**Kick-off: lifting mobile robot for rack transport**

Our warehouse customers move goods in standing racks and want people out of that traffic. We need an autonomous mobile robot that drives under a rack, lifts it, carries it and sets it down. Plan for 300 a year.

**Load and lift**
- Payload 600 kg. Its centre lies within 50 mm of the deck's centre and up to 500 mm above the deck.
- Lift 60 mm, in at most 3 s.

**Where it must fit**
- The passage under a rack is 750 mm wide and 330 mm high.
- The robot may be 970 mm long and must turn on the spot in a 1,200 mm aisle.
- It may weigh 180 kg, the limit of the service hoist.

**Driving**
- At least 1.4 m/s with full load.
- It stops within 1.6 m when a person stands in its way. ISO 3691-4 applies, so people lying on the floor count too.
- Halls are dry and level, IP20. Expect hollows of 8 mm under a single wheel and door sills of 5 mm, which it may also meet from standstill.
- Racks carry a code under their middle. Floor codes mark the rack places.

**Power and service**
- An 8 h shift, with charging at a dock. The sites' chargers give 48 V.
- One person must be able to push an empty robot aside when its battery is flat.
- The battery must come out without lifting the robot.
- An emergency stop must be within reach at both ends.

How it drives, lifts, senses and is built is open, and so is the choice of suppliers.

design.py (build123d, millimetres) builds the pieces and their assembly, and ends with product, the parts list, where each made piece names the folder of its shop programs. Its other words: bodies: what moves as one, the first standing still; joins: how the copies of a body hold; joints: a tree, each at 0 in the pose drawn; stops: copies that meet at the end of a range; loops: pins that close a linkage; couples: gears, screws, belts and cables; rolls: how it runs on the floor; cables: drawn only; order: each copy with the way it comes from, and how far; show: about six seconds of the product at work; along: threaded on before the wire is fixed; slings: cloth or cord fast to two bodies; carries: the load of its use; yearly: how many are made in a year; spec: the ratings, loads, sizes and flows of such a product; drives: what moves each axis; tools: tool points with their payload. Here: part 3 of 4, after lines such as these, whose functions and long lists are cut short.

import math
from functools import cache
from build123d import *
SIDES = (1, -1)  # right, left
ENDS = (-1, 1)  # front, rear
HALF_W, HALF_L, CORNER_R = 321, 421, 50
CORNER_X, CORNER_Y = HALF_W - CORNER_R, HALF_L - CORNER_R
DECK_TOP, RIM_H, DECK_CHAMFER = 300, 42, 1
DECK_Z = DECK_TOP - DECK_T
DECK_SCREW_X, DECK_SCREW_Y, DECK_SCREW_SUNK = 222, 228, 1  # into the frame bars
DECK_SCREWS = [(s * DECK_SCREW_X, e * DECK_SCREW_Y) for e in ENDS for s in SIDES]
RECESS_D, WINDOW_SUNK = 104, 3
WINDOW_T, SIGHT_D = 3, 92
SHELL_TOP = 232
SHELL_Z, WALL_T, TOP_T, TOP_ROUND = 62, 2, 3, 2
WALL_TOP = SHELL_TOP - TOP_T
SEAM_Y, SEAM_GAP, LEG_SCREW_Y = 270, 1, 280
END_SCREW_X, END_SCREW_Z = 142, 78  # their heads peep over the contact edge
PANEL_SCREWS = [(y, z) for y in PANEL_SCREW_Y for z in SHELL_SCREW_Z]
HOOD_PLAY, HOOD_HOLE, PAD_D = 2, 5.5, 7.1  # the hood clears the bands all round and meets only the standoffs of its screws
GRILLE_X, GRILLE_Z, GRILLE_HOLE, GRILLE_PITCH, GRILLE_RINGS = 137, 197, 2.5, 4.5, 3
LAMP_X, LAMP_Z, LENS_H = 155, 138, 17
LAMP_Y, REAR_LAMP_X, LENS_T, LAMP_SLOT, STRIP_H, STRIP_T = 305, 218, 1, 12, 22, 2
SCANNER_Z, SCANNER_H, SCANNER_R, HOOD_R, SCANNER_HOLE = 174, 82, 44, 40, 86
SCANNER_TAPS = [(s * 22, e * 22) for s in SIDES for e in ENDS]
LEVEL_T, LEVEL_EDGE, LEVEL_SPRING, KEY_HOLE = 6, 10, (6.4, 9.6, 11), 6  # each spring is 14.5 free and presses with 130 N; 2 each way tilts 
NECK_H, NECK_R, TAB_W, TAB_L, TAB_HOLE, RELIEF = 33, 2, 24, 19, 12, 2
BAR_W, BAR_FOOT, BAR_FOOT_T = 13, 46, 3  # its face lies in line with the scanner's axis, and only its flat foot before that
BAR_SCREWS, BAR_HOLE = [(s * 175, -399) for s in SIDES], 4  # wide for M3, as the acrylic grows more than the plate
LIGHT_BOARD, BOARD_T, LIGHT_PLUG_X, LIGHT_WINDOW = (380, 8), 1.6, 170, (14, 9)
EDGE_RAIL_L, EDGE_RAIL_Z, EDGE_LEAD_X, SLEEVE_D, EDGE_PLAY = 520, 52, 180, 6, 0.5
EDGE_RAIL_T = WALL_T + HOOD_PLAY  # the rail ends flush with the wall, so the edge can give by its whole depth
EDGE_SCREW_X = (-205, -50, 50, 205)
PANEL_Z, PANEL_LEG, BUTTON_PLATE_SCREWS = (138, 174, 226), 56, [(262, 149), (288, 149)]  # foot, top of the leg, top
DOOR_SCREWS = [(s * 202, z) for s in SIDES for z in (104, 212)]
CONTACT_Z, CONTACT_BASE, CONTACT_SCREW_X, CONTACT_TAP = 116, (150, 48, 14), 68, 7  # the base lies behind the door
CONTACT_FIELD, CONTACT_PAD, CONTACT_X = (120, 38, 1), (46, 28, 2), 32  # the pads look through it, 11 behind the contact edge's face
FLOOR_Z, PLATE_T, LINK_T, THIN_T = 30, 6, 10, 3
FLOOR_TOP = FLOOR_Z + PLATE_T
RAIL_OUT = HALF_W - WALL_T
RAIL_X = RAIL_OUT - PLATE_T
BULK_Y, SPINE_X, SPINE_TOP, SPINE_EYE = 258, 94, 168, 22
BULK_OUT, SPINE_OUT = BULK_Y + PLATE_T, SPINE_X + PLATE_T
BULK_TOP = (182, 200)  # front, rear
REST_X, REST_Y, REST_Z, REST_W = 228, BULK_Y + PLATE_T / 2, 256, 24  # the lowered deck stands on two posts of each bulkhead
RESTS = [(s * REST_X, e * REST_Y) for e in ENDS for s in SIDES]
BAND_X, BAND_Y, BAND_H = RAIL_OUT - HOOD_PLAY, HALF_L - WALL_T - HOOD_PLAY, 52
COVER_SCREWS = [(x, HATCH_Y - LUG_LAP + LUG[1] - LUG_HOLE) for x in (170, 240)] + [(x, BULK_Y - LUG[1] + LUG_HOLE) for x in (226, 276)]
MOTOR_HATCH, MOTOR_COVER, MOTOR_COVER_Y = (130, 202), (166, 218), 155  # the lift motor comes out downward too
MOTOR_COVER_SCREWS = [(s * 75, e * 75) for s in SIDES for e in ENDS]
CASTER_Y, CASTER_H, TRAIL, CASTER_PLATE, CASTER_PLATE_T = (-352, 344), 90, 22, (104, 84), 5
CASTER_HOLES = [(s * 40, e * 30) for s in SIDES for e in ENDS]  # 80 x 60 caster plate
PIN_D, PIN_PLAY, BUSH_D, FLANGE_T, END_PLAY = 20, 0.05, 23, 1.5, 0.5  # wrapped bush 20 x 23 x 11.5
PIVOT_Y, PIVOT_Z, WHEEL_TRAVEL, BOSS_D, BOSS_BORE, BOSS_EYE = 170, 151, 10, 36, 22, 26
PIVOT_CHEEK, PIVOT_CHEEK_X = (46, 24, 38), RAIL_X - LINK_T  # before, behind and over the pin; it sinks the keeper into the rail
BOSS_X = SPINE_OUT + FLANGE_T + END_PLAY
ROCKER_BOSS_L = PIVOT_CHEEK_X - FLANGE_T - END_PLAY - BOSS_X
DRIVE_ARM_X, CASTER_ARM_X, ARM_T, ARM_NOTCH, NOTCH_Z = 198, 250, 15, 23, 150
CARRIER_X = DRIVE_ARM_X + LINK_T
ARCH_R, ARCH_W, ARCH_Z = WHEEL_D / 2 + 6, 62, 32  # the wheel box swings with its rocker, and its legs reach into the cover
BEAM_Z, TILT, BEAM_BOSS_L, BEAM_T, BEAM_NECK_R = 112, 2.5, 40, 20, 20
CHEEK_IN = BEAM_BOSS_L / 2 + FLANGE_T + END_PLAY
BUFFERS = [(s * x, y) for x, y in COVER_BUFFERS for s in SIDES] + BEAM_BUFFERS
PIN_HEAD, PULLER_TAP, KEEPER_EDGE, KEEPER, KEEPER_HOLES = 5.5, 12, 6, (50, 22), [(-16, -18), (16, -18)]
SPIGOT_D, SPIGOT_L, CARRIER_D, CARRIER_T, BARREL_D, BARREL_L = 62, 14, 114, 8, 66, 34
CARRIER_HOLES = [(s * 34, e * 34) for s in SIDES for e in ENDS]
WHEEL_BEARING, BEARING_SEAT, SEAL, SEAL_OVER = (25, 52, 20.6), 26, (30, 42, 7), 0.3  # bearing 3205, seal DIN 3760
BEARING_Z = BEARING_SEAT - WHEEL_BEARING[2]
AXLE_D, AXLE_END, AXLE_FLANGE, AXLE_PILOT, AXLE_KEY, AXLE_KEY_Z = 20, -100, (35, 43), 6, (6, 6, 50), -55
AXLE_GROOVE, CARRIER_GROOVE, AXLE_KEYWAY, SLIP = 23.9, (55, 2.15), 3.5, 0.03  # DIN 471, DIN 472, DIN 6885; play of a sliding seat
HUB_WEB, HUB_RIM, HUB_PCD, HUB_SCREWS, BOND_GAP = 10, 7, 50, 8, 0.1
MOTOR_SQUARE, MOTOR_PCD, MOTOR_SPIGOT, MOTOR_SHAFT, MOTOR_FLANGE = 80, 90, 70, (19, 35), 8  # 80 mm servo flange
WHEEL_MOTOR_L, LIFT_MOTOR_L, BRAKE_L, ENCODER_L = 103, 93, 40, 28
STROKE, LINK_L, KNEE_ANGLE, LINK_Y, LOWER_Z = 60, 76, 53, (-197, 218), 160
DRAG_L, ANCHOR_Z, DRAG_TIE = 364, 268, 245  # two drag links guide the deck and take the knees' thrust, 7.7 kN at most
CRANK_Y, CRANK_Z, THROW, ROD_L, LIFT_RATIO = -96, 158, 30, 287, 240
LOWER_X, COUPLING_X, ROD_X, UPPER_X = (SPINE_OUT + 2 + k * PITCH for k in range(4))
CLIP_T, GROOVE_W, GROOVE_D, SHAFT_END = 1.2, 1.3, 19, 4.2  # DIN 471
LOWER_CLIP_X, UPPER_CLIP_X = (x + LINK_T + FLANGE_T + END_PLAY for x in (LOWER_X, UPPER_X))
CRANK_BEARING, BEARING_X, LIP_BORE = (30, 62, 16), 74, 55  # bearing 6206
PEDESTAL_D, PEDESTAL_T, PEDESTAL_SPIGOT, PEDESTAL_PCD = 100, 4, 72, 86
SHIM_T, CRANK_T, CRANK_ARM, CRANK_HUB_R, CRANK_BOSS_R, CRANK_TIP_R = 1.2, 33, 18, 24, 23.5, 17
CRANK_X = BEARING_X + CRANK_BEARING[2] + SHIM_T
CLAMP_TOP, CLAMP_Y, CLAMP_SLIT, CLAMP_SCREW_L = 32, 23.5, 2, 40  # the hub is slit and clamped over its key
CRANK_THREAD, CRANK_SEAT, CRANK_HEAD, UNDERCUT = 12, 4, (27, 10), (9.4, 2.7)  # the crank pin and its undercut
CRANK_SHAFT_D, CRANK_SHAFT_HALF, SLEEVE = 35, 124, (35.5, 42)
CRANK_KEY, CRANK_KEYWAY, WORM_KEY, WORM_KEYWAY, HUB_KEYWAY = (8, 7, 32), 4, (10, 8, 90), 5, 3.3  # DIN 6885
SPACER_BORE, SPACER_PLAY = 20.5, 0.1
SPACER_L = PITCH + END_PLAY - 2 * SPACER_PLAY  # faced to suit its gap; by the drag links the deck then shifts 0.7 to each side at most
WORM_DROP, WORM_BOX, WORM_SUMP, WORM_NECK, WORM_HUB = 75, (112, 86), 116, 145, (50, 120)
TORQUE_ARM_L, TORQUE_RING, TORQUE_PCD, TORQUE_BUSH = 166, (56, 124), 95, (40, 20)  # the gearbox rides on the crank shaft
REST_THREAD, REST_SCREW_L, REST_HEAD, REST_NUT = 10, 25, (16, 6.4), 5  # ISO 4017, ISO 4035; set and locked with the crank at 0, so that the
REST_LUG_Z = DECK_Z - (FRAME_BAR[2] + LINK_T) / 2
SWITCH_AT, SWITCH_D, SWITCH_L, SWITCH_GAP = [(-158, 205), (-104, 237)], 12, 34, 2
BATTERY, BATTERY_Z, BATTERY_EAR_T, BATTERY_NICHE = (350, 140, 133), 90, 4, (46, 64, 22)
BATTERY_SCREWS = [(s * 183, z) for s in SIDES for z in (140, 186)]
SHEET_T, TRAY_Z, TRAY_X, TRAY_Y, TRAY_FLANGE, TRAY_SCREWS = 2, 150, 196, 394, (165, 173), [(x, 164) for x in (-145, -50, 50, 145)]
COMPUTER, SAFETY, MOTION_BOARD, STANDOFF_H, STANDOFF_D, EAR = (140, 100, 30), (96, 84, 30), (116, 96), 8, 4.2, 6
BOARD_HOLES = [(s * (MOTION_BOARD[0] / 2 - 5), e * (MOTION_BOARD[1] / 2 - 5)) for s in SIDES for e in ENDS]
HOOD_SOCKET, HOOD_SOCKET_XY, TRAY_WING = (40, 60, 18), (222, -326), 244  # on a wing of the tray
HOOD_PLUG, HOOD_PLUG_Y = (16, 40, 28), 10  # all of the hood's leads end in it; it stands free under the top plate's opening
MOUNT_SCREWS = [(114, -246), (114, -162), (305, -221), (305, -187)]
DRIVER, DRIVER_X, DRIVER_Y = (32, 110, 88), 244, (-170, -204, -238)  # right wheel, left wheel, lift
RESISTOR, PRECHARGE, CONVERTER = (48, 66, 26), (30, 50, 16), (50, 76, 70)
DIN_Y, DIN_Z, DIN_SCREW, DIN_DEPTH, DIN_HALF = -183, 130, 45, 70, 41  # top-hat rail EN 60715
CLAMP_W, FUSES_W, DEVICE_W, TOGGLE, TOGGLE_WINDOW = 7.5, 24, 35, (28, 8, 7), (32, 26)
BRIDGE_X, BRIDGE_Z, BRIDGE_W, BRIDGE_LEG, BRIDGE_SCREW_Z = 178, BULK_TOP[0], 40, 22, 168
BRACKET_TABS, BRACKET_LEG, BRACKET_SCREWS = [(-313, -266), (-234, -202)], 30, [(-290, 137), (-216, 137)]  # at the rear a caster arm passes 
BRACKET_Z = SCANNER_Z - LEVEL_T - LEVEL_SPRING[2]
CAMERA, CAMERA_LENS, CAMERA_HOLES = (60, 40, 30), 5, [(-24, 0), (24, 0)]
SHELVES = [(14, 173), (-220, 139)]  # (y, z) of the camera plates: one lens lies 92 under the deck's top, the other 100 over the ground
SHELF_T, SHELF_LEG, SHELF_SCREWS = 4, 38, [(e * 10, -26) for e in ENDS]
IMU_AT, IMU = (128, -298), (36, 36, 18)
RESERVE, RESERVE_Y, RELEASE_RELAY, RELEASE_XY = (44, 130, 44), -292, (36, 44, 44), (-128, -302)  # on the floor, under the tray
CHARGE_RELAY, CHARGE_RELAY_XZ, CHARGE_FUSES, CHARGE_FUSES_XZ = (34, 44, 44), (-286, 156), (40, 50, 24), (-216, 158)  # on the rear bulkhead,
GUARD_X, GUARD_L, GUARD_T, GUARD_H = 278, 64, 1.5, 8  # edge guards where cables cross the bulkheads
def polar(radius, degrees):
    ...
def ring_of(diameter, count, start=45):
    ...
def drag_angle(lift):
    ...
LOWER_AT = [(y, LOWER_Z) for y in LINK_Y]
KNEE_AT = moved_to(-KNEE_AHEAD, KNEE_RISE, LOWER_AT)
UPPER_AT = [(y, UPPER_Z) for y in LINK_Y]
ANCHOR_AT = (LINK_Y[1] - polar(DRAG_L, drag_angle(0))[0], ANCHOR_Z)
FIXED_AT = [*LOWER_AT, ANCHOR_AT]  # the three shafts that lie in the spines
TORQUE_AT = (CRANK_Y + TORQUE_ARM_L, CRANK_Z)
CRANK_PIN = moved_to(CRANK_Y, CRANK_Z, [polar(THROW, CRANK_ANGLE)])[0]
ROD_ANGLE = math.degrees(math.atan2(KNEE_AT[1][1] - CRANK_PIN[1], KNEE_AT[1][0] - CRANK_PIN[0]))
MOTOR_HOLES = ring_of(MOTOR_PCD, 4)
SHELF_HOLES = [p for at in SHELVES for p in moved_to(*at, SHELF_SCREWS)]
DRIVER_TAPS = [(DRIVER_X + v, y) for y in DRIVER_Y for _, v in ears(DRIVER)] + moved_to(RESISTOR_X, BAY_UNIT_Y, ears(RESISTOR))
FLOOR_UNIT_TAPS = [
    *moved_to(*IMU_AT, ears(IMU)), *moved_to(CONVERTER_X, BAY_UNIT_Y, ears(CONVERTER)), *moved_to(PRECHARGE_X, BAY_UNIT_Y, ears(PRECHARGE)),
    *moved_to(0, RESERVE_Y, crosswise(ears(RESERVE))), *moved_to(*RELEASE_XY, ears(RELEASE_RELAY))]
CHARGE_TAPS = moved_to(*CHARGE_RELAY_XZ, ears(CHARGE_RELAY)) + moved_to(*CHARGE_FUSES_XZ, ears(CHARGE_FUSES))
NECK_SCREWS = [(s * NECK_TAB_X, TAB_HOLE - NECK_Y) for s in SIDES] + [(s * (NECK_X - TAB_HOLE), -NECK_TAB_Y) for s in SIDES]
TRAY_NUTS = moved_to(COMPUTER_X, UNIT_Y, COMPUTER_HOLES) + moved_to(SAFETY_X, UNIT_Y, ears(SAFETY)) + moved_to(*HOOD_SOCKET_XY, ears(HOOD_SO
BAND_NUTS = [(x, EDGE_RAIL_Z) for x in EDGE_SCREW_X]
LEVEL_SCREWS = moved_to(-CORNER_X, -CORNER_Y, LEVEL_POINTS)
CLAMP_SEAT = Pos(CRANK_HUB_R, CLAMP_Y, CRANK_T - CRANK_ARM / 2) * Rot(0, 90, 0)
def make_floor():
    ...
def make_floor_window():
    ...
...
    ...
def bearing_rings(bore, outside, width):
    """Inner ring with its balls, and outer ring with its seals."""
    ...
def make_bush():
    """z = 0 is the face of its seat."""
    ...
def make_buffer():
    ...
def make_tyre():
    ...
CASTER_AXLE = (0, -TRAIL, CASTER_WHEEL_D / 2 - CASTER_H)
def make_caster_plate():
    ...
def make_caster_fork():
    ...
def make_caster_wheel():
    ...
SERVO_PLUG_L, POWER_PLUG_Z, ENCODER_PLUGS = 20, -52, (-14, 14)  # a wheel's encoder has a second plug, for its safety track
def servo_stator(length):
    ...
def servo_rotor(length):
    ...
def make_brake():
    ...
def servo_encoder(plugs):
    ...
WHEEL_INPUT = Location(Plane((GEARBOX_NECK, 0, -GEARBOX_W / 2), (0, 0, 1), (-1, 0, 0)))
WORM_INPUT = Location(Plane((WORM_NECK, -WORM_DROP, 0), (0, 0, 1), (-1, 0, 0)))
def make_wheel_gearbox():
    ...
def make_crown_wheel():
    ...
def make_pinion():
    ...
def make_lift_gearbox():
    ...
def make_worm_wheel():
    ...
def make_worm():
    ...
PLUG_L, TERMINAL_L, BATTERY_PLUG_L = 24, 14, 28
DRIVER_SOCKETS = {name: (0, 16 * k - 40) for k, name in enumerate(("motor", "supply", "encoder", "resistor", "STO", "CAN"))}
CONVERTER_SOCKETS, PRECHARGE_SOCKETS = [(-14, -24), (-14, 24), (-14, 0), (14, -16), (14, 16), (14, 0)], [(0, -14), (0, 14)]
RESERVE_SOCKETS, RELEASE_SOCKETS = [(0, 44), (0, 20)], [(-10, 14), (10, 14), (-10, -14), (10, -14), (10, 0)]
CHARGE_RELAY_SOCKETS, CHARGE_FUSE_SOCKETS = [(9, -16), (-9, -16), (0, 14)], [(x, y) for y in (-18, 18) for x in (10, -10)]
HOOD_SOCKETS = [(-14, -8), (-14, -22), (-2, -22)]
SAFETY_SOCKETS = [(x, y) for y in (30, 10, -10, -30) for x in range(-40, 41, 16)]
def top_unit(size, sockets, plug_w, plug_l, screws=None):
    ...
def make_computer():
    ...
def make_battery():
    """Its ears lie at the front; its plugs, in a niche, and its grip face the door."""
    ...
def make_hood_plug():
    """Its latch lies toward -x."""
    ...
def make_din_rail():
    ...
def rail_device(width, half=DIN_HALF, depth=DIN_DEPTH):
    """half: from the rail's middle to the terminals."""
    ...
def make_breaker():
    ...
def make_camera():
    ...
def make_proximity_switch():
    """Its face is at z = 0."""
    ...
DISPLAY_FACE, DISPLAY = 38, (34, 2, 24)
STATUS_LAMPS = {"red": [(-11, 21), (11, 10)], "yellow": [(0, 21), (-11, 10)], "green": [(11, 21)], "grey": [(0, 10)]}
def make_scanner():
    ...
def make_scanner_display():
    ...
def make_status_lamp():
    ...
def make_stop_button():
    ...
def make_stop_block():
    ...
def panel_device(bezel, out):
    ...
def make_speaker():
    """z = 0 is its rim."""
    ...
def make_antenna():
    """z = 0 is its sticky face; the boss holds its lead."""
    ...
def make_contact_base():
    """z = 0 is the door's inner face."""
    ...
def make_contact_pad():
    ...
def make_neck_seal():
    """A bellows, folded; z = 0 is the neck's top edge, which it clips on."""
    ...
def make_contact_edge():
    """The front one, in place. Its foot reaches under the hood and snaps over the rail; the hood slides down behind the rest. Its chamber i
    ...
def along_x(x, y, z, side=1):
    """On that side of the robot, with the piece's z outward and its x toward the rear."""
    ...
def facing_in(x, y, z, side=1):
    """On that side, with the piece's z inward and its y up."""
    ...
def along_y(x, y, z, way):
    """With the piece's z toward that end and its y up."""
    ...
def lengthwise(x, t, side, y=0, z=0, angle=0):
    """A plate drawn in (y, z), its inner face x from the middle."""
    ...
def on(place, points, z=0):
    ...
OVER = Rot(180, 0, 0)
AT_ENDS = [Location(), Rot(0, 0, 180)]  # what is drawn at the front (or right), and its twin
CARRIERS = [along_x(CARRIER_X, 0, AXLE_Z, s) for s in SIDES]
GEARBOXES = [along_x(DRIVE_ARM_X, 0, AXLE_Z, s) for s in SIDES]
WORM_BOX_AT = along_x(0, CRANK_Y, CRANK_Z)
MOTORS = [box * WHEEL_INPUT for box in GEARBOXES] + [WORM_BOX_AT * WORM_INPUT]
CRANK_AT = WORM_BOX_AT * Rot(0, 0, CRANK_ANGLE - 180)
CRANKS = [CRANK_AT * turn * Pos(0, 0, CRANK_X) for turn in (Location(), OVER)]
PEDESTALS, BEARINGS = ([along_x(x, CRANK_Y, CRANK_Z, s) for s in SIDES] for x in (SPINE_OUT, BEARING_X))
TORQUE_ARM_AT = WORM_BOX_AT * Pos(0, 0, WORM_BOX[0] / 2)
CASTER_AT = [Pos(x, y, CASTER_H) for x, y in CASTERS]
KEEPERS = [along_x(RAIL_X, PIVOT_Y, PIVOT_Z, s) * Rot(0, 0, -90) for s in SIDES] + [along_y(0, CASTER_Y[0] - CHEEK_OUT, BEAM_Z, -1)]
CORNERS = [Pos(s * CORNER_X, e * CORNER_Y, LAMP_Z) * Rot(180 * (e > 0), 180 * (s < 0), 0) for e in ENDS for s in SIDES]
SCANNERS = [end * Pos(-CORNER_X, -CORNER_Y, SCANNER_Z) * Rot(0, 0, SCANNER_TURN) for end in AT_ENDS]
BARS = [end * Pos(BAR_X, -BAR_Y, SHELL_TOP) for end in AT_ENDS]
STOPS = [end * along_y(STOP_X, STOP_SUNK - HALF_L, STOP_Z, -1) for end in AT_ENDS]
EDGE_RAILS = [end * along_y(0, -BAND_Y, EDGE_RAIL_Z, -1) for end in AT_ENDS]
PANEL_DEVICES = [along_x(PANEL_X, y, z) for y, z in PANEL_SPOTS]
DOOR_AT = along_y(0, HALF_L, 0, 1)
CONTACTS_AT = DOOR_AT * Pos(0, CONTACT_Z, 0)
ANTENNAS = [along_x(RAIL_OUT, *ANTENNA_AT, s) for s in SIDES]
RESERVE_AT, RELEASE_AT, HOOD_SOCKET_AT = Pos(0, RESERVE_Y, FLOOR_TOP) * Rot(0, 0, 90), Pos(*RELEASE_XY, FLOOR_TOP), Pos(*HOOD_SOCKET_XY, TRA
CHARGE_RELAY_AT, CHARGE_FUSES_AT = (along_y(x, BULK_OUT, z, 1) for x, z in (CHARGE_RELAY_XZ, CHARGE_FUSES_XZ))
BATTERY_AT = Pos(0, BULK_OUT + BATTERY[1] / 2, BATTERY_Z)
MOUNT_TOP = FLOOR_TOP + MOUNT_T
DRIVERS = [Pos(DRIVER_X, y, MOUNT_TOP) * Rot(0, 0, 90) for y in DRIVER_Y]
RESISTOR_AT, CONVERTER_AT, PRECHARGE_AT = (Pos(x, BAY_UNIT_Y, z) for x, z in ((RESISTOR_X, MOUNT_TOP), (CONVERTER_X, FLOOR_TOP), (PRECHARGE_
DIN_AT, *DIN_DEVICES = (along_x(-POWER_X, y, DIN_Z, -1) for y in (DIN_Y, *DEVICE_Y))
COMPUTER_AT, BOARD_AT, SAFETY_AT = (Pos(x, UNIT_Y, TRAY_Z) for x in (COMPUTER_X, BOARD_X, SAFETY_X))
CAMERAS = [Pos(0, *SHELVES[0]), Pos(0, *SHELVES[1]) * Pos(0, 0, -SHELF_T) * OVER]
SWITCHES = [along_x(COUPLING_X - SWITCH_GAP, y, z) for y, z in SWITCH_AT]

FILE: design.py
def bush_seats():
    """Every bush: the copy that it is pressed into, and its place, with the flange toward +z."""
    seats = []
    for k, s in enumerate(SIDES):
        seats += [(f"Rocker boss-{k + 1}", facing_in(BOSS_X, PIVOT_Y, PIVOT_Z, s)), (f"Rocker boss-{k + 1}", along_x(BOSS_X + ROCKER_BOSS_L, PIVOT_Y, PIVOT_Z, s))]
        seats += [(f"Push rod-{k + 1}", facing_in(ROD_X, *CRANK_PIN, s)), (f"Push rod-{k + 1}", along_x(ROD_X + LINK_T, *KNEE_AT[1], s))]
        seats += [(f"Drag link-{k + 1}", facing_in(LOWER_X, *ANCHOR_AT, s)), (f"Drag link-{k + 1}", along_x(LOWER_X + LINK_T, *UPPER_AT[1], s))]
        for n in range(2):
            lower, upper = f"Link-{2 * n + k + 1}", f"Link-{2 * n + k + 5}"
            seats += [(lower, facing_in(LOWER_X, *LOWER_AT[n], s)), (lower, along_x(LOWER_X + LINK_T, *KNEE_AT[n], s)),
                      (upper, facing_in(UPPER_X, *UPPER_AT[n], s)), (upper, along_x(UPPER_X + LINK_T, *KNEE_AT[n], s)),
                      (f"Coupling rod-{k + 1}", along_x(COUPLING_X + LINK_T, *KNEE_AT[n], s))]
    return seats + [("Beam boss-1", along_y(0, CASTER_Y[0] + e * BEAM_BOSS_L / 2, BEAM_Z, e)) for e in ENDS]


BUSH_SEATS = bush_seats()
CLINCH_SEATS = [
    *((f"Base band-{k + 1}", end * along_y(x, THIN_T - BAND_Y, z, 1)) for k, end in enumerate(AT_ENDS) for x, z in BAND_NUTS),
    *((f"Cable bridge-{k + 1}", along_y(s * BRIDGE_X, e * (BULK_Y - SHEET_T), BRIDGE_SCREW_Z, -e)) for k, s in enumerate(SIDES) for e in ENDS),
    *(("Control tray-1", Pos(x, y, TRAY_Z - SHEET_T) * OVER) for x, y in TRAY_NUTS),
    *(("Top plate-1", end * Pos(x, y, WALL_TOP) * OVER) for end in AT_ENDS for x, y in NECK_SCREWS),
    *(("Rear wall-1", at * OVER) for at in on(DOOR_AT, DOOR_SCREWS, -WALL_T)),
    *(("Power plate-1", DIN_AT * Pos(e * DIN_SCREW, 0, -THIN_T) * OVER) for e in ENDS)]

PAD_SEATS = [end * at for end in AT_ENDS for s in SIDES
             for at in (along_y(s * END_SCREW_X, THIN_T - BAND_Y, END_SCREW_Z, -1), along_x(BAND_X - THIN_T, -LEG_SCREW_Y, END_SCREW_Z, s))]
SHELL_SCREWS = PANEL_SCREWS + [(e * LEG_SCREW_Y, END_SCREW_Z) for e in ENDS]

if __name__ == "__main__":
    spine, side_rail, nose_rib, cheek, band = make_spine(), make_side_rail(), make_nose_rib(), make_beam_cheek(), make_base_band()
    rocker_boss, drive_arm, caster_arm, pad, rocker_pin, keeper = make_rocker_boss(), make_drive_arm(), make_caster_arm(), make_caster_pad(), make_rocker_pin(), make_keeper()
    carrier, axle, hub, tyre, bush, buffer = make_wheel_carrier(), make_axle(), make_wheel_hub(), make_tyre(), make_bush(), make_buffer()
    wheel_inner, wheel_outer = bearing_rings(*WHEEL_BEARING)
    crank_inner, crank_outer = bearing_rings(*CRANK_BEARING)
    gearbox, crown_wheel, pinion, brake, encoder = make_wheel_gearbox(), make_crown_wheel(), make_pinion(), make_brake(), servo_encoder(ENCODER_PLUGS)
    wheel_stator, wheel_rotor = servo_stator(WHEEL_MOTOR_L), servo_rotor(WHEEL_MOTOR_L)
    caster_plate, fork, caster_wheel = make_caster_plate(), make_caster_fork(), make_caster_wheel()
    pedestal, crank, crank_pin, sleeve, link, push_rod, coupling_rod = make_pedestal(), make_crank(), make_crank_pin(), make_shaft_sleeve(), make_link(), make_push_rod(), make_coupling_rod()
    lower_tie, upper_tie, lower_shaft, cross_shaft, spacer = make_lower_tie(), make_upper_tie(), make_lower_shaft(), make_cross_shaft(), make_knee_spacer()
    drag_link, frame_beam, frame_bar, rim = make_drag_link(), make_frame_beam(), make_frame_bar(), make_deck_rim()
    neck, light_bar, light_board, edge_rail, edge = make_neck(), make_light_bar(), make_light_board(), make_edge_rail(), make_contact_edge()
    lens, rear_lens, stop_cup, camera_plate = make_corner_lens(), make_rear_lens(), make_stop_cup(), make_camera_plate()
    lamp_strip, rear_strip = (corner_strip(x, CORNER_R - WALL_T - STRIP_T, CORNER_R - WALL_T, STRIP_H) for x in (LAMP_X, REAR_LAMP_X))
    bracket, scanner, display, lamp, bridge, camera = make_scanner_bracket(), make_scanner(), make_scanner_display(), make_status_lamp(), make_cable_bridge(), make_camera()
    stop_button, stop_block, push_button, speaker, antenna, contact_pad = make_stop_button(), make_stop_block(), panel_device(26, 2.5), make_speaker(), make_antenna(), make_contact_pad()
    driver, contactor, end_clamp, switch = top_unit(DRIVER, DRIVER_SOCKETS.values(), 14, PLUG_L), rail_device(DEVICE_W), rail_device(CLAMP_W, 22, 36), make_proximity_switch()
    lug, drive_cover, pivot_cheek, runner, guard = make_cover_lug(), make_drive_cover(), make_pivot_cheek(), make_battery_runner(), make_edge_guard()
    wheel_wall, wheel_arch, rest_lug, rest_screw = make_wheel_wall(), make_wheel_arch(), make_rest_lug(), make_rest_screw()
    scanner_plate, antenna_window, end_screw = make_scanner_plate(), make_antenna_window(), make_end_screw()
    lamp_places = {colour: [at * along_y(x, -DISPLAY_FACE - DISPLAY[1], z, -1) for at in SCANNERS for x, z in spots] for colour, spots in STATUS_LAMPS.items()}
    link_turn = 90 + KNEE_ANGLE

    assembly = Compound(children=[
        Pos(0, 0, FLOOR_Z) * make_floor(),  # Floor-1
        *[lengthwise(SPINE_X, PLATE_T, s) * spine for s in SIDES],  # Spine
        along_y(0, -BULK_Y, 0, -1) * make_front_bulkhead(),  # Front bulkhead-1
        along_y(0, BULK_Y, 0, 1) * make_rear_bulkhead(),  # Rear bulkhead-1
        *[lengthwise(RAIL_X, PLATE_T, s) * side_rail for s in SIDES],  # Side rail
        *[lengthwise(PIVOT_CHEEK_X, LINK_T, s, PIVOT_Y, PIVOT_Z) * pivot_cheek for s in SIDES],  # Pivot cheek
        *[lengthwise(SPINE_X, PLATE_T, s) * runner for s in SIDES],  # Battery runner
        *[lengthwise(SPINE_X, PLATE_T, s) * nose_rib for s in SIDES],  # Nose rib
        *[along_y(0, CASTER_Y[0] + e * CHEEK_IN, 0, e) * cheek for e in ENDS],  # Beam cheek
        *[end * band for end in AT_ENDS],  # Base band
        *[at * ring(4, PAD_D, THIN_T + HOOD_PLAY) for at in PAD_SEATS],  # Hood standoff
        Pos(0, SHELVES[1][0], FLOOR_TOP) * make_floor_window(),  # Floor window-1
        *[Pos(s * x, y, FLOOR_TOP) * Rot(0, 0, 180 * (y < 0)) * lug for s in SIDES for x, y in COVER_SCREWS],  # Cover lug
        *[at * drive_cover for at in (Pos(0, 0, FLOOR_Z), Pos(0, 0, FLOOR_TOP) * Rot(0, 180, 0))],  # Drive cover
        *[Pos(s * x, y, FLOOR_Z) * OVER * button_screw(6, 16) for s in SIDES for x, y in COVER_SCREWS],  # Cover screw
        Pos(0, MOTOR_COVER_Y, FLOOR_Z - SHEET_T) * make_motor_cover(),  # Motor cover-1
        *[p * button_screw(4, 8) for p in on(Pos(0, MOTOR_COVER_Y, FLOOR_Z) * OVER, MOTOR_COVER_SCREWS, SHEET_T)],  # Motor cover screw
        *[Pos(s * GUARD_X, e * (BULK_Y + PLATE_T / 2), top) * guard for e, top in zip(ENDS, BULK_TOP) for s in SIDES],  # Edge guard
        *[at * clinch_nut(4) for _, at in CLINCH_SEATS],  # Clinch nut
        *[Pos(x, y, FLOOR_TOP) * buffer for x, y in BUFFERS],  # Buffer
        *[at * bush for _, at in BUSH_SEATS],  # Bush

        *[along_x(BOSS_X, PIVOT_Y, PIVOT_Z, s) * rocker_boss for s in SIDES],  # Rocker boss
        *[lengthwise(DRIVE_ARM_X, LINK_T, s) * drive_arm for s in SIDES],  # Drive arm
        *[lengthwise(CASTER_ARM_X - ARM_T / 2, ARM_T, s) * caster_arm for s in SIDES],  # Caster arm
        *[lengthwise(CARRIER_X, SHEET_T, s) * wheel_wall for s in SIDES],  # Wheel wall
        *[lengthwise(CARRIER_X + SHEET_T, ARCH_W, s) * wheel_arch for s in SIDES],  # Wheel arch
        along_y(0, CASTER_Y[0] - BEAM_BOSS_L / 2, BEAM_Z, 1) * make_beam_boss(),  # Beam boss-1
        along_y(0, CASTER_Y[0] - BEAM_T / 2, 0, 1) * make_caster_beam(),  # Caster beam-1
        *[at * pad for at in CASTER_AT],  # Caster pad
        *[at * Rot(0, 180, 0) * rocker_pin for at in KEEPERS[:2]],  # Rocker pin
        KEEPERS[2] * Rot(0, 180, 0) * make_beam_pin(),  # Beam pin-1
        *[at * keeper for at in KEEPERS],  # Keeper
        *[p * button_screw(5, 10) for at in KEEPERS for p in on(at, KEEPER_HOLES, THIN_T)],  # Keeper screw
        *[at * caster_plate for at in CASTER_AT],  # Caster plate
        *[at * fork for at in CASTER_AT],  # Caster fork
        *[at * Pos(CASTER_AXLE) * along_x(1, 0, 0, s) * caster_wheel for at in CASTER_AT for s in SIDES],  # Caster wheel
        *[p * cap_screw(8, 16) for at in CASTER_AT for p in on(at * OVER, CASTER_HOLES, CASTER_PLATE_T)],  # Caster screw

        *[at * carrier for at in CARRIERS],  # Wheel carrier
        *[at * Pos(0, 0, BEARING_Z) * wheel_outer for at in CARRIERS],  # Wheel bearing outer ring
        *[at * Pos(0, 0, BEARING_Z) * wheel_inner for at in CARRIERS],  # Wheel bearing inner ring
        *[at * Pos(0, 0, BEARING_Z - 2) * circlip(46, CARRIER_GROOVE[0], 2) for at in CARRIERS],  # Carrier circlip
        *[at * Pos(0, 0, BARREL_L - SEAL[2]) * ring(SEAL[0], SEAL[1] + SEAL_OVER, SEAL[2]) for at in CARRIERS],  # Shaft seal
        *[at * axle for at in CARRIERS],  # Axle
        *[at * Pos(0, 0, BEARING_Z - CLIP_T) * circlip(AXLE_GROOVE, 31, CLIP_T) for at in CARRIERS],  # Axle circlip
        *[at * Pos(AXLE_D / 2 - AXLE_KEYWAY, 0, AXLE_KEY_Z) * key(*AXLE_KEY) for at in CARRIERS],  # Axle key
        *[p * cap_screw(8, 30) for at in CARRIERS for p in on(at, CARRIER_HOLES, CARRIER_T)],  # Carrier screw
        *[at * hub for at in CARRIERS],  # Wheel hub
        *[at * Pos(0, 0, HUB_Z) * tyre for at in CARRIERS],  # Tyre
        *[p * cap_screw(6, 18) for at in CARRIERS for p in on(at, ring_of(HUB_PCD, HUB_SCREWS, 0), AXLE_FLANGE[1] + HUB_WEB)],  # Hub screw
        *[at * gearbox for at in GEARBOXES],  # Wheel gearbox
        *[at * crown_wheel for at in GEARBOXES],  # Crown wheel
        *[at * pinion for at in MOTORS[:2]],  # Pinion
        *[at * wheel_stator for at in MOTORS[:2]],  # Wheel motor
        *[at * wheel_rotor for at in MOTORS[:2]],  # Wheel motor rotor
        *[at * Pos(0, 0, -WHEEL_MOTOR_L) * brake for at in MOTORS[:2]],  # Wheel brake
        *[at * Pos(0, 0, -WHEEL_MOTOR_L - BRAKE_L) * encoder for at in MOTORS[:2]],  # Wheel encoder
        *[p * cap_screw(6, 18) for at in MOTORS for p in on(at * OVER, MOTOR_HOLES, MOTOR_FLANGE)],  # Motor screw

        WORM_BOX_AT * make_lift_gearbox(),  # Lift gearbox-1
        CRANK_AT * make_worm_wheel(),  # Worm wheel-1
        MOTORS[2] * make_worm(),  # Worm-1
        MOTORS[2] * servo_stator(LIFT_MOTOR_L),  # Lift motor-1
        MOTORS[2] * servo_rotor(LIFT_MOTOR_L),  # Lift motor rotor-1
        MOTORS[2] * Pos(0, 0, -LIFT_MOTOR_L) * brake,  # Lift brake-1
        MOTORS[2] * Pos(0, 0, -LIFT_MOTOR_L - BRAKE_L) * servo_encoder([0]),  # Lift encoder-1
        TORQUE_ARM_AT * make_torque_arm(),  # Torque arm-1
        *[p * cap_screw(8, 25) for p in on(TORQUE_ARM_AT, ring_of(TORQUE_PCD, 4), LINK_T)],  # Gearbox screw
        TORQUE_ARM_AT * Pos(TORQUE_ARM_L, 0, (LINK_T - TORQUE_BUSH[1]) / 2) * ring(PIN_D, TORQUE_BUSH[0] + 0.04, TORQUE_BUSH[1]),  # Torque bush-1
        along_x(0, *TORQUE_AT) * make_torque_pin(),  # Torque pin-1
        *[at * pedestal for at in PEDESTALS],  # Pedestal
        *[p * sunk_screw(5, 10) for at in PEDESTALS for p in on(at, ring_of(PEDESTAL_PCD, 4), PEDESTAL_T)],  # Pedestal screw
        *[at * crank_outer for at in BEARINGS],  # Crank bearing outer ring
        *[at * crank_inner for at in BEARINGS],  # Crank bearing inner ring
        *[at * Pos(0, 0, CRANK_BEARING[2]) * ring(30.1, 42, SHIM_T) for at in BEARINGS],  # Shim
        *[at * OVER * sleeve for at in BEARINGS],  # Shaft sleeve
        CRANK_AT * make_crank_shaft(),  # Crank shaft-1
        CRANK_AT * Pos(CRANK_SHAFT_D / 2 - WORM_KEYWAY, 0, 0) * key(*WORM_KEY),  # Worm key-1
        *[CRANK_AT * Pos(CRANK_BEARING[0] / 2 - CRANK_KEYWAY, 0, s * (CRANK_SHAFT_HALF - CRANK_KEY[2] / 2)) * Rot(90 - 90 * s, 0, 0) * key(*CRANK_KEY, True) for s in SIDES],  # Crank key
        *[at * crank for at in CRANKS],  # Crank
        *[at * CLAMP_SEAT * cap_screw(8, CLAMP_SCREW_L) for at in CRANKS],  # Clamp screw
        *[along_x(CRANK_X + CRANK_T, *CRANK_PIN, s) * crank_pin for s in SIDES],  # Crank pin
        *[lengthwise(ROD_X, LINK_T, s, *CRANK_PIN, ROD_ANGLE) * push_rod for s in SIDES],  # Push rod
        *[lengthwise(COUPLING_X, LINK_T, s, *KNEE_AT[0]) * coupling_rod for s in SIDES],  # Coupling rod
        *[lengthwise(LOWER_X, LINK_T, s, *at, link_turn) * link for at in LOWER_AT for s in SIDES],  # Link
        *[lengthwise(UPPER_X, LINK_T, s, *at, -link_turn) * link for at in UPPER_AT for s in SIDES],  # Link
        *[along_x(0, *at) * Pos(polar(LINK_L / 2, link_turn)) * lower_tie for at in LOWER_AT],  # Lower tie
        *[lengthwise(LOWER_X, LINK_T, s, *ANCHOR_AT, drag_angle(0)) * drag_link for s in SIDES],  # Drag link
        along_x(0, *ANCHOR_AT) * Pos(polar(DRAG_TIE, drag_angle(0))) * lower_tie,  # Lower tie-3
        *[along_x(0, *at) * Pos(polar(LINK_L / 2, -link_turn)) * upper_tie for at in UPPER_AT],  # Upper tie
        *[along_x(0, *at) * lower_shaft for at in FIXED_AT],  # Lower shaft
        *[along_x(0, *at) * cross_shaft for at in KNEE_AT + UPPER_AT],  # Cross shaft
        *[along_x(x - SPACER_PLAY - SPACER_L, *at, s) * spacer for x, at in ((UPPER_X, KNEE_AT[0]), (ROD_X, UPPER_AT[1])) for s in SIDES],  # Knee spacer
        *[along_x(x - FLANGE_T, *at, s) * ring(PIN_D, 36, FLANGE_T) for x, shafts in ((LOWER_CLIP_X, FIXED_AT), (UPPER_CLIP_X, UPPER_AT)) for at in shafts for s in SIDES],  # Thrust washer
        *[along_x(x, *at, s) * circlip(GROOVE_D, 26, CLIP_T) for x, shafts in ((LOWER_CLIP_X, FIXED_AT), (UPPER_CLIP_X, KNEE_AT + UPPER_AT), (SPINE_OUT + END_PLAY, [TORQUE_AT]))
          for at in shafts for s in SIDES],  # Circlip

        *[lengthwise(ROD_X, LINK_T, s) * frame_beam for s in SIDES],  # Frame beam
        *[Pos(0, e * DECK_SCREW_Y, DECK_Z) * frame_bar for e in ENDS],  # Frame bar
        *[Pos(x, y, REST_LUG_Z) * Rot(0, 0, 180 * (y < 0)) * rest_lug for x, y in RESTS],  # Rest lug
        *[Pos(x, y, REST_Z + REST_HEAD[1]) * OVER * rest_screw for x, y in RESTS],  # Rest screw
        *[Pos(x, y, REST_LUG_Z - REST_NUT) * thin_nut(REST_THREAD, REST_HEAD[0], REST_NUT) for x, y in RESTS],  # Rest nut
        Pos(0, 0, DECK_Z) * make_deck_plate(),  # Deck plate-1
        *[end * Pos(0, 0, DECK_TOP - RIM_H) * rim for end in AT_ENDS],  # Deck rim
        Pos(0, 0, DECK_TOP - WINDOW_SUNK - WINDOW_T) * make_deck_window(),  # Deck window-1
        *[Pos(x, y, DECK_TOP - DECK_SCREW_SUNK) * sunk_screw(6, 20) for x, y in DECK_SCREWS],  # Deck screw

        BATTERY_AT * make_battery(),  # Battery-1
        *[along_y(x, BULK_OUT + BATTERY_EAR_T, z, 1) * cap_screw(6, 10) for x, z in BATTERY_SCREWS],  # Battery screw
        Pos(0, 0, FLOOR_TOP) * make_driver_plate(),  # Driver plate-1
        Location() * make_power_plate(),  # Power plate-1
        *[Pos(x, y, MOUNT_TOP) * sunk_screw(4, 12) for x, y in MOUNT_SCREWS],  # Plate screw
        *[at * driver for at in DRIVERS],  # Servo driver
        RESISTOR_AT * top_unit(RESISTOR, [(0, 0)], 12, TERMINAL_L),  # Braking resistor-1
        CONVERTER_AT * top_unit(CONVERTER, CONVERTER_SOCKETS, 12, TERMINAL_L),  # Converter-1
        PRECHARGE_AT * top_unit(PRECHARGE, PRECHARGE_SOCKETS, 8, TERMINAL_L),  # Precharge resistor-1
        Pos(*IMU_AT, FLOOR_TOP) * top_unit(IMU, [(0, 0)], 10, PLUG_L),  # Inertial sensor-1
        RESERVE_AT * top_unit(RESERVE, RESERVE_SOCKETS, 12, TERMINAL_L),  # Reserve supply-1
        RELEASE_AT * top_unit(RELEASE_RELAY, RELEASE_SOCKETS, 10, TERMINAL_L),  # Release relay-1
        CHARGE_RELAY_AT * top_unit(CHARGE_RELAY, CHARGE_RELAY_SOCKETS, 12, TERMINAL_L),  # Charge relay-1
        CHARGE_FUSES_AT * top_unit(CHARGE_FUSES, CHARGE_FUSE_SOCKETS, 12, TERMINAL_L),  # Charge fuse holder-1
        *[Pos(x, y, z + THIN_T) * cap_screw(4, 8) for taps, z in ((DRIVER_TAPS, MOUNT_TOP), (FLOOR_UNIT_TAPS, FLOOR_TOP), (TRAY_NUTS, TRAY_Z)) for x, y in taps],  # Unit screw
        *[along_y(x, BULK_OUT + THIN_T, z, 1) * cap_screw(4, 8) for x, z in CHARGE_TAPS],  # Unit screw
        DIN_AT * make_din_rail(),  # Top hat rail-1
        *[DIN_AT * Pos(e * DIN_SCREW, 0, 1) * button_screw(4, 8) for e in ENDS],  # Hat rail screw
        *[DIN_DEVICES[k] * end_clamp for k in (0, -1)],  # End clamp
        DIN_DEVICES[1] * rail_device(FUSES_W),  # Fuse block-1
        DIN_DEVICES[2] * make_breaker(),  # Breaker-1
        *[at * contactor for at in DIN_DEVICES[3:5]],  # Contactor
        *[Pos(s * BRIDGE_X, 0, BRIDGE_Z) * bridge for s in SIDES],  # Cable bridge
        *[along_y(s * BRIDGE_X, e * BULK_OUT, BRIDGE_SCREW_Z, e) * sunk_screw(4, 12) for e in ENDS for s in SIDES],  # Bridge screw
        Location() * make_control_tray(),  # Control tray-1
        *[along_y(x, -BULK_OUT - SHEET_T, z, -1) * cap_screw(6, 10) for x, z in TRAY_SCREWS],  # Tray screw
        COMPUTER_AT * make_computer(),  # Computer-1
        SAFETY_AT * top_unit(SAFETY, SAFETY_SOCKETS, 12, PLUG_L),  # Safety controller-1
        HOOD_SOCKET_AT * top_unit(HOOD_SOCKET, HOOD_SOCKETS, 10, TERMINAL_L),  # Hood socket-1
        HOOD_SOCKET_AT * Pos(0, HOOD_PLUG_Y, HOOD_SOCKET[2]) * make_hood_plug(),  # Hood plug-1
        *[p * ring(3, STANDOFF_D, STANDOFF_H) for p in on(BOARD_AT, BOARD_HOLES, -SHEET_T)],  # Standoff
        BOARD_AT * Pos(0, 0, STANDOFF_H - SHEET_T) * make_motion_board(),  # Motion board-1
        *[p * button_screw(3, 8) for p in on(BOARD_AT, BOARD_HOLES, STANDOFF_H - SHEET_T + BOARD_T)],  # Board screw
        *[Pos(0, y, z) * camera_plate for y, z in SHELVES],  # Camera plate
        *[along_x(SPINE_OUT, y, z, -1) * cap_screw(4, 10) for y, z in SHELF_HOLES],  # Camera plate screw
        *[at * camera for at in CAMERAS],  # Camera
        *[p * cap_screw(4, 35) for at in CAMERAS for p in on(at, CAMERA_HOLES, CAMERA[2])],  # Camera screw
        *[at * switch for at in SWITCHES],  # Proximity switch
        *[facing_in(SPINE_X, y, z) * thin_nut(SWITCH_D, 18, 6) for y, z in SWITCH_AT],  # Switch nut
        *[end * bracket for end in AT_ENDS],  # Scanner bracket
        *[end * along_y(x, -BULK_OUT - SHELF_T, z, -1) * cap_screw(6, 10) for end in AT_ENDS for x, z in BRACKET_SCREWS],  # Bracket screw
        *[p * ring(*LEVEL_SPRING) for end in AT_ENDS for p in on(end, LEVEL_SCREWS, BRACKET_Z)],  # Levelling spring

        *[end * Pos(-CORNER_X, -CORNER_Y, SCANNER_Z) * scanner_plate for end in AT_ENDS],  # Scanner plate
        *[p * sunk_screw(5, 25) for end in AT_ENDS for p in on(end, LEVEL_SCREWS, SCANNER_Z)],  # Levelling screw
        *[at * scanner for at in SCANNERS],  # Scanner
        *[at * display for at in SCANNERS],  # Scanner display
        *[at * lamp for at in lamp_places["red"]],  # Red lamp
        *[at * lamp for at in lamp_places["yellow"]],  # Yellow lamp
        *[at * lamp for at in lamp_places["green"]],  # Green lamp
        *[at * lamp for at in lamp_places["grey"]],  # Display key
        *[p * cap_screw(5, 12) for at in SCANNERS for p in on(at * OVER, SCANNER_TAPS, LEVEL_T)],  # Scanner screw
        Location() * make_button_plate(),  # Button plate-1
        *[along_y(x, -BULK_OUT - THIN_T, z, -1) * cap_screw(6, 10) for x, z in BUTTON_PLATE_SCREWS],  # Button plate screw
        *[at * push_button for at in PANEL_DEVICES[:3]],  # Push button
        PANEL_DEVICES[3] * panel_device(27, 4),  # Network socket-1
        PANEL_DEVICES[4] * panel_device(30, 8),  # Charging socket-1
        *[at * OVER * Pos(0, 0, THIN_T) * thin_nut(22, 25, 4) for at in PANEL_DEVICES],  # Panel nut
        *[at * antenna_window for at in ANTENNAS],  # Antenna window
        *[at * antenna for at in ANTENNAS],  # Antenna

        Pos(0, 0, WALL_TOP) * make_top_plate(),  # Top plate-1
        AT_ENDS[0] * make_front_wall(),  # Front wall-1
        AT_ENDS[1] * make_rear_wall(),  # Rear wall-1
        *[end * Pos(0, 0, SHELL_TOP) * neck for end in AT_ENDS],  # Neck
        *[p * button_screw(4, 8) for end in AT_ENDS for p in on(end, NECK_SCREWS, SHELL_TOP + WALL_T)],  # Neck screw
        Pos(0, 0, SHELL_TOP + NECK_H) * make_neck_seal(),  # Neck seal-1
        *[at * light_board for at in BARS],  # Light board
        *[at * light_bar for at in BARS],  # Light bar
        *[p * OVER * clinch_nut(3) for end in AT_ENDS for p in on(end, BAR_SCREWS, WALL_TOP)],  # Light bar nut
        *[p * button_screw(3, 8) for end in AT_ENDS for p in on(end, BAR_SCREWS, SHELL_TOP + BAR_FOOT_T)],  # Light bar screw
        *[at * lens for at in CORNERS[:2]],  # Corner lens
        *[at * lamp_strip for at in CORNERS[:2]],  # Corner lamp
        *[at * rear_lens for at in CORNERS[2:]],  # Rear lens
        *[at * rear_strip for at in CORNERS[2:]],  # Rear lamp
        *[along_y(s * GRILLE_X, WALL_T - HALF_L, GRILLE_Z, -1) * speaker for s in SIDES],  # Speaker
        *[at * stop_cup for at in STOPS],  # Stop cup
        *[at * stop_button for at in STOPS],  # Stop button
        *[at * stop_block for at in STOPS],  # Stop contact block
        DOOR_AT * make_battery_door(),  # Battery door-1
        *[p * button_screw(4, 8) for p in on(DOOR_AT, DOOR_SCREWS, WALL_T)],  # Door screw
        CONTACTS_AT * make_contact_base(),  # Contact base-1
        *[CONTACTS_AT * Pos(s * CONTACT_X, 0, CONTACT_FIELD[2]) * contact_pad for s in SIDES],  # Charging contact
        *[CONTACTS_AT * Pos(s * CONTACT_SCREW_X, 0, WALL_T) * button_screw(4, 8) for s in SIDES],  # Contact screw
        lengthwise(RAIL_OUT, WALL_T, 1) * make_side_panel(),  # Side panel-1
        lengthwise(RAIL_OUT, WALL_T, -1) * make_breaker_panel(),  # Breaker panel-1
        *[along_x(HALF_W, y, z, s) * button_screw(4, 8) for s in SIDES for y, z in SHELL_SCREWS],  # Shell screw
        *[along_y(s * END_SCREW_X, e * (HALF_L - WALL_T), END_SCREW_Z, e) * end_screw for e in ENDS for s in SIDES],  # End screw
        *[at * edge_rail for at in EDGE_RAILS],  # Edge rail
        *[at * Pos(x, 0, EDGE_RAIL_T) * sunk_screw(4, 12) for at in EDGE_RAILS for x in EDGE_SCREW_X],  # Edge rail screw
        *[at * Pos(EDGE_LEAD_X, 0, -THIN_T - 1) * ring(3.2, SLEEVE_D + 0.08, EDGE_RAIL_T + THIN_T + 1) for at in EDGE_RAILS],  # Grommet
        *[end * edge for end in AT_ENDS],  # Contact edge
    ])


# ================================================================ Pieces
def made(material, finish, *names, **more):
    return {name: {"folder": name.lower().replace(" ", "_"), "material": material, "finish": finish, **more} for name in names}


def bought(what, finish, grams, material="steel", **more):
    return {"bought": what, "finish": finish, "material": material, "grams": grams, **more}


def thread(d, start, end, male=False, pitch=None):
    return {"male": male, "d": d, "pitch": pitch or {4: 0.7, 5: 0.8, 6: 1, 8: 1.25, 12: 1.75}[d], "from": list(start), "to": list(end)}


def motor_taps(place):
    return [thread(6, (place * Pos(x, y)).position, (place * Pos(x, y, 15)).position) for x, y in MOTOR_HOLES]


BLACK, WHITE, GREY, DARK = "#1b1b19 paint", "#e2e2e2 paint", "#3c4046 paint", "#2b2d30 plastic"
S355, ALU, C45 = "structural steel S355", "aluminium 5052-H32", "steel C45"
WHEEL_SERVO = "servo motor 48 V 750 W 2.39 N m 3000 rpm, 80 flange, with 24 V 2.5 N m brake and 17-bit safety encoder with a second output"
LIFT_SERVO = "servo motor 48 V 600 W 1.91 N m 3000 rpm, 80 flange, with 24 V brake and 17-bit encoder"
WHEEL_REDUCER = "right-angle hypoid gearbox 18:1, 120 N m peak, hollow shaft 20"
LIFT_REDUCER = "shaft-mounted worm gearbox size 75 with planetary first stage, 240:1, 330 N m, 530 N m peak, hollow shaft 35"
CASTER = "twin-wheel swivel castor 65 x 90, polyurethane, ball race, 250 kg"
SCANNER = "safety laser scanner 275 degrees, 24 V 4 W, with status display"
CONTACTS = "charging contact pair 60 V 40 A in an insulating base with brass inserts"
HOOD_CONNECTOR = "keyed, latching 24-pole plug with its socket module, 24 V 3 A"
SCREWS = {  # all go in with medium threadlocker, but for those through the acrylic and the rest screws; the levelling screws have a nylon patch
    "ISO4762 M4x8": ["Unit screw"], "ISO4762 M4x10": ["Camera plate screw"], "ISO4762 M4x35": ["Camera screw"], "ISO4762 M5x12": ["Scanner screw"],
    "ISO4762 M6x10": ["Tray screw", "Button plate screw", "Battery screw", "Bracket screw"], "ISO4762 M6x18": ["Hub screw", "Motor screw"],
    "ISO4762 M8x16": ["Caster screw"], "ISO4762 M8x25": ["Gearbox screw"], "ISO4762 M8x30": ["Carrier screw"], "ISO4762 M8x40": ["Clamp screw"],
    "ISO7380 M3x8": ["Board screw", "Light bar screw"], "ISO7380 M5x10": ["Keeper screw"], "ISO7380 M6x16": ["Cover screw"],
    "ISO7380 M4x8": ["Neck screw", "Shell screw", "Door screw", "Contact screw", "Motor cover screw", "Hat rail screw"],
    "ISO10642 M4x12": ["Plate screw", "Bridge screw", "Edge rail screw"], "ISO10642 M5x10": ["Pedestal screw"], "ISO10642 M5x25": ["Levelling screw"],
    "ISO10642 M6x20": ["Deck screw"], "ISO4017 M10x25": ["Rest screw"]}
PANEL_THREAD = [thread(22, (0, 0, 0), (0, 0, -14), True, 1)]

PIECES = {
    **made(S355, BLACK, "Floor", "Spine", "Front bulkhead", "Rear bulkhead", "Side rail", "Pivot cheek", "Nose rib", "Battery runner", "Beam cheek", "Cover lug", "Drive cover"),
    **made("mild steel S235", BLACK, "Base band", "Button plate"),
    **made(S355, GREY, "Rocker boss", "Drive arm", "Caster arm", "Beam boss", "Caster beam", "Caster pad", "Frame beam", "Frame bar", "Rest lug"),
    **made("steel DC01", GREY, "Wheel wall", "Wheel arch"),
    **made(S355, "zinc steel", "Link", "Lower tie", "Upper tie", "Push rod", "Coupling rod", "Drag link", "Torque arm"),
    **made("mild steel S235", "zinc steel", "Keeper", "Scanner bracket", "Camera plate", "Power plate"),
    **made("galvanised steel DX51D", "zinc steel", "Control tray", "Cable bridge", "Motor cover"),
    **made("hardened shaft steel", "steel", "Rocker pin", "Beam pin", "Lower shaft", "Cross shaft", "Torque pin"),
    **made(C45, "blackened steel", "Wheel carrier", "Pedestal"),
    **made(C45, "blackened steel", "Crank", threads=[thread(CRANK_THREAD, (-THROW, 0, CRANK_T - CRANK_SEAT), (-THROW, 0, CRANK_T - CRANK_ARM))]),
    **made("alloy steel 42CrMo4", "steel", "Crank pin", threads=[thread(CRANK_THREAD, (0, 0, -CRANK_SEAT - UNDERCUT[1]), (0, 0, -CRANK_ARM), True)]),  # with threadlocker
    **made("alloy steel 42CrMo4", "steel", "Axle", "Crank shaft"),
    **made("acetal (POM)", "white plastic", "Knee spacer", "Shaft sleeve"),
    **made("aluminium 6061-T6", "aluminium", "Wheel hub"),
    **made("aluminium 6061-T6", BLACK, "Deck plate"),
    **made("aluminium 6061-T6", WHITE, "Stop cup"),
    **made("aluminium 6063-T6", "aluminium", "Edge rail"),
    **made(ALU, BLACK, "Deck rim", "Neck"),
    **made(ALU, WHITE, "Top plate", "Front wall", "Rear wall", "Side panel", "Breaker panel", "Battery door"),
    **made(ALU, "aluminium", "Driver plate", "Scanner plate"),
    **made("acrylic", "#1d1d1c plastic", "Deck window", "Floor window", "Antenna window"),  # black, passes the cameras' infrared and the radio
    **made("acrylic", "#1450ff plastic", "Light bar"),
    **made("PC", "#70747a plastic", "Corner lens", "Rear lens"),
    **made("FR4", "green plastic", "Motion board"),
    **made("FR4", "white plastic", "Light board"),
    **{name: {"bought": size, "finish": "blackened steel"} for size, names in SCREWS.items() for name in names},
    "Standoff": {"bought": "STANDOFF M3x8"},
    "Hood standoff": {"bought": "STANDOFF M4x5"},
    "Clinch nut": {"bought": "CLINCH M4"},
    "Light bar nut": {"bought": "CLINCH M3"},
    "Rest nut": {"bought": "ISO4035 M10"},
    "End screw": bought("shoulder screw DIN 923 M4 x 2.5", "blackened steel", 2, threads=[thread(4, (0, 0, 0), (0, 0, -6), True)]),
    "Levelling spring": bought("compression spring DIN 2098 1.6 x 8 x 14.5, 37 N/mm", "steel", 2.2, "spring steel"),
    "Neck seal": bought("folded bellows of coated polyester fabric, 536 x 714, 27 to 90 high, with a clip-on edge and a hook-and-loop cuff", "#1b1b19 fabric", 330, "fabric"),
    "Edge guard": bought("clip-on edge guard for 6 mm plate, 64 long", "black rubber", 3, "rubber EPDM"),
    "Torque bush": bought("rubber-metal bush 20 x 40 x 20", "black rubber", 85),
    "Bush": bought("flanged plain bush 20 x 23 x 11.5, bronze lined with PTFE", "bronze", 12, "bronze"),
    "Thrust washer": bought("thrust washer 20 x 36 x 1.5, bronze lined with PTFE", "bronze", 8, "bronze"),
    "Shim": bought("shim ring DIN 988 30 x 42 x 1.2", "steel", 6),
    "Circlip": bought("circlip DIN 471 20 x 1.2", "blackened steel", 1.3, "spring steel"),
    "Axle circlip": bought("circlip DIN 471 25 x 1.2", "blackened steel", 1.9, "spring steel"),
    "Carrier circlip": bought("circlip DIN 472 52 x 2", "blackened steel", 8, "spring steel"),
    "Axle key": bought("parallel key DIN 6885 A 6 x 6 x 50", "steel", 14),
    "Worm key": bought("parallel key DIN 6885 A 10 x 8 x 90", "steel", 55),
    "Crank key": bought("parallel key DIN 6885 AB 8 x 7 x 32", "steel", 14),
    "Buffer": bought("polyurethane buffer 20 x 20 with M6 stud, 90 Shore A", "black rubber", 14, "polyurethane", threads=[thread(6, (0, 0, 0), (0, 0, -PLATE_T), True)]),
    "Shaft seal": bought("radial shaft seal DIN 3760 30 x 42 x 7", "black rubber", 9, "rubber NBR"),
    "Wheel bearing inner ring": bought("double-row angular ball bearing 3205-2RS", "steel", 85),
    "Wheel bearing outer ring": bought("double-row angular ball bearing 3205-2RS", "steel", 95),
    "Crank bearing inner ring": bought("ball bearing 6206-2RS C3", "steel", 90),
    "Crank bearing outer ring": bought("ball bearing 6206-2RS C3", "steel", 110),
    "Tyre": bought("polyurethane tread 180 x 50 x 150, 93 Shore A, 600 kg", "#242424 rubber", 470, "polyurethane"),
    "Caster plate": bought(CASTER, "blackened steel", 520),
    "Caster fork": bought(CASTER, "blackened steel", 420),
    "Caster wheel": bought(CASTER, "#1c1c1c rubber", 170, "polyurethane"),
    "Wheel gearbox": bought(WHEEL_REDUCER, "aluminium", 2100, "aluminium", threads=motor_taps(WHEEL_INPUT) + [thread(8, (x, y, 0), (x, y, -16)) for x, y in CARRIER_HOLES]),
    "Crown wheel": bought(WHEEL_REDUCER, "steel", 620),
    "Pinion": bought(WHEEL_REDUCER, "steel", 190),
    "Wheel motor": bought(WHEEL_SERVO, "black paint", 1750),
    "Wheel motor rotor": bought(WHEEL_SERVO, "steel", 900),
    "Wheel brake": bought(WHEEL_SERVO, "grey paint", 650),
    "Wheel encoder": bought(WHEEL_SERVO, DARK, 120, "plastic"),
    "Lift gearbox": bought(LIFT_REDUCER, "#8d98a3 paint", 5600, "aluminium", threads=motor_taps(WORM_INPUT) + [thread(8, (x, y, WORM_BOX[0] / 2), (x, y, WORM_BOX[0] / 2 - 18)) for x, y in ring_of(TORQUE_PCD, 4)]),
    "Worm wheel": bought(LIFT_REDUCER, "bronze", 2900, "bronze"),
    "Worm": bought(LIFT_REDUCER, "steel", 900),
    "Lift motor": bought(LIFT_SERVO, "black paint", 1500),
    "Lift motor rotor": bought(LIFT_SERVO, "steel", 800),
    "Lift brake": bought(LIFT_SERVO, "grey paint", 650),
    "Lift encoder": bought(LIFT_SERVO, DARK, 120, "plastic"),
    "Battery": bought("lithium battery pack in a steel case, 48 V 32 Ah, 120 A for 3 s, with 100 A fuse, protection board, thermistors, a charge switch that a charger's voltage wakes, and a switched, fused 10 A outlet", "#2f5d9e paint", 15000),
    "Breaker": bought("DC circuit breaker 63 A, two poles, with a toggle that takes a lock", "light grey plastic", 250, "plastic"),
    "End clamp": bought("screw end clamp for top-hat rail 35", "grey plastic", 14, "plastic"),
    "Contactor": bought("DC contactor 80 A, 35 wide, with mirror contact, coil 24 V 3 W with diode", "grey plastic", 260, "plastic"),
    "Fuse block": bought("distribution block 100 A with three fuses of 30 A and a minus bar", "#d9822b plastic", 130, "plastic"),
    "Top hat rail": bought("top-hat rail EN 60715 35 x 7.5", "zinc steel", 32),
    "Servo driver": bought("servo driver 48 V 25 A, 60 A peak, with CAN, brake chopper, quick-stop input and safe torque off", DARK, 420, "aluminium"),
    "Braking resistor": bought("braking resistor 2.2 ohm 100 W, 1 kW for 2 s, with thermal switch", "#b79a4a paint", 240, "aluminium"),
    "Precharge resistor": bought("wirewound resistor 22 ohm 50 W in an aluminium case", "#b79a4a paint", 40, "aluminium"),
    "Converter": bought("DC converter 48 V to 24 V 10 A, fused", "aluminium", 480, "aluminium"),
    "Reserve supply": bought("DC UPS module 24 V 5 A with a lithium iron phosphate battery of 1.5 Ah, protection board, thermistor and a fused 2 A battery outlet", "#4a4f57 paint", 520, "aluminium"),
    "Release relay": bought("relay module, coil 24 V with diode, six force-guided changeover contacts 6 A", "grey plastic", 110, "plastic"),
    "Charge relay": bought("DC contactor 60 V 50 A with mirror contact, coil 24 V 2 W with diode", "black plastic", 170, "plastic"),
    "Charge fuse holder": bought("covered fuse holder 58 V with fuses of 40 A and 20 A and two minus studs", "black plastic", 80, "plastic"),
    "Hood socket": bought(HOOD_CONNECTOR, "green plastic", 55, "plastic"),
    "Hood plug": bought(HOOD_CONNECTOR, "black plastic", 20, "plastic"),
    "Computer": bought("fanless navigation computer 24 V 25 W with Wi-Fi, CAN and audio", "#4a4f57 paint", 850, "aluminium"),
    "Safety controller": bought("two-channel safety controller 24 V 6 W with speed monitoring of two encoders and 2 A outputs", "#f2c200 plastic", 380, "plastic"),
    "Inertial sensor": bought("inertial sensor 24 V 0.5 W with CAN", "#b03030 paint", 45, "aluminium"),
    "Camera": bought("code-reading camera 24 V 3 W with infrared lamp", DARK, 120, "aluminium"),
    "Proximity switch": bought("inductive proximity switch M12 x 1, 24 V, 6 mm, quasi-flush", "chrome", 25, "brass", threads=[thread(12, (0, 0, 0), (0, 0, 6 - SWITCH_L), True, 1)]),
    "Switch nut": {"bought": "ISO4035 M12x1"},
    "Scanner": bought(SCANNER, "#101010 plastic", 660, "plastic", threads=[thread(5, (x, y, 0), (x, y, 9)) for x, y in SCANNER_TAPS]),
    "Scanner display": bought(SCANNER, "white plastic", 2, "plastic"),
    "Red lamp": bought(SCANNER, "#d8203c plastic", 0.1, "plastic"),
    "Yellow lamp": bought(SCANNER, "#e0b820 plastic", 0.1, "plastic"),
    "Green lamp": bought(SCANNER, "#189a3c plastic", 0.1, "plastic"),
    "Display key": bought(SCANNER, "grey plastic", 0.1, "plastic"),
    "Corner lamp": bought("self-adhesive LED strip in silicone 24 V 2 W, amber, 22 wide", "light grey plastic", 14, "silicone"),
    "Rear lamp": bought("self-adhesive LED strip in silicone 24 V 1.5 W, amber, 22 wide", "light grey plastic", 11, "silicone"),
    "Speaker": bought("loudspeaker 45 mm 8 ohm 2 W with adhesive gasket", "black plastic", 35),
    "Stop button": bought("emergency stop operator 22 mm, latching, twist to release", "#e01418 plastic", 28, "plastic", threads=PANEL_THREAD),
    "Stop contact block": bought("contact block with ring nut, two break contacts 24 V 3 A", "black plastic", 30, "plastic", threads=[thread(22, (0, 0, -WALL_T), (0, 0, -WALL_T - 13), pitch=1)]),
    "Push button": bought("push button 22 mm 24 V 2 A", "stainless steel", 25, threads=PANEL_THREAD),
    "Network socket": bought("RJ45 panel socket 22 mm with cap", "black plastic", 18, "plastic", threads=PANEL_THREAD),
    "Charging socket": bought("charging socket 22 mm 60 V 20 A, finger-proof, with cap", "black plastic", 30, "plastic", threads=PANEL_THREAD),
    "Panel nut": bought("panel nut M22 x 1", "chrome", 5, "brass", threads=[thread(22, (0, 0, 0), (0, 0, 4), pitch=1)]),
    "Contact base": bought(CONTACTS, "black plastic", 130, "plastic", threads=[thread(4, (s * CONTACT_SCREW_X, 0, 0), (s * CONTACT_SCREW_X, 0, -CONTACT_TAP)) for s in SIDES]),
    "Charging contact": bought(CONTACTS, "copper", 25, "copper"),
    "Antenna": bought("flat self-adhesive Wi-Fi antenna 2.4 and 5 GHz, 50 x 20, with coaxial lead", "black plastic", 6, "plastic"),
    "Grommet": bought("rubber cable sleeve 6 x 3.2 x 8", "black rubber", 0.3, "rubber EPDM"),
    "Contact edge": bought("safety contact edge 38 x 14 with a snap foot, 650 long, 24 V, 8k2, switches after 2 mm", "#1b1b19 rubber", 330, "rubber EPDM"),
}


# ================================================================ Bodies, joins and joints
def copies(name, first, last=None):
    return [f"{name}-{k}" for k in range(first, (last or first) + 1)]


def share(name, count, k):
    """The k-th lot of count copies, from 0."""
    return copies(name, count * k + 1, count * (k + 1))


def each(k, *names):
    return [f"{name}-{k + 1}" for name in names]


def bushed(*hosts):
    return [*hosts, *(f"Bush-{n + 1}" for n, (host, _) in enumerate(BUSH_SEATS) if host in hosts)]


def joined(how, one, *others):
    return [[one, other, how] for other in others]


def hinge(name, base, moves, at, axis, **more):
    return {"name": name, "type": "hinge", "on": base, "moves": moves, "at": list(at), "axis": list(axis), **more}
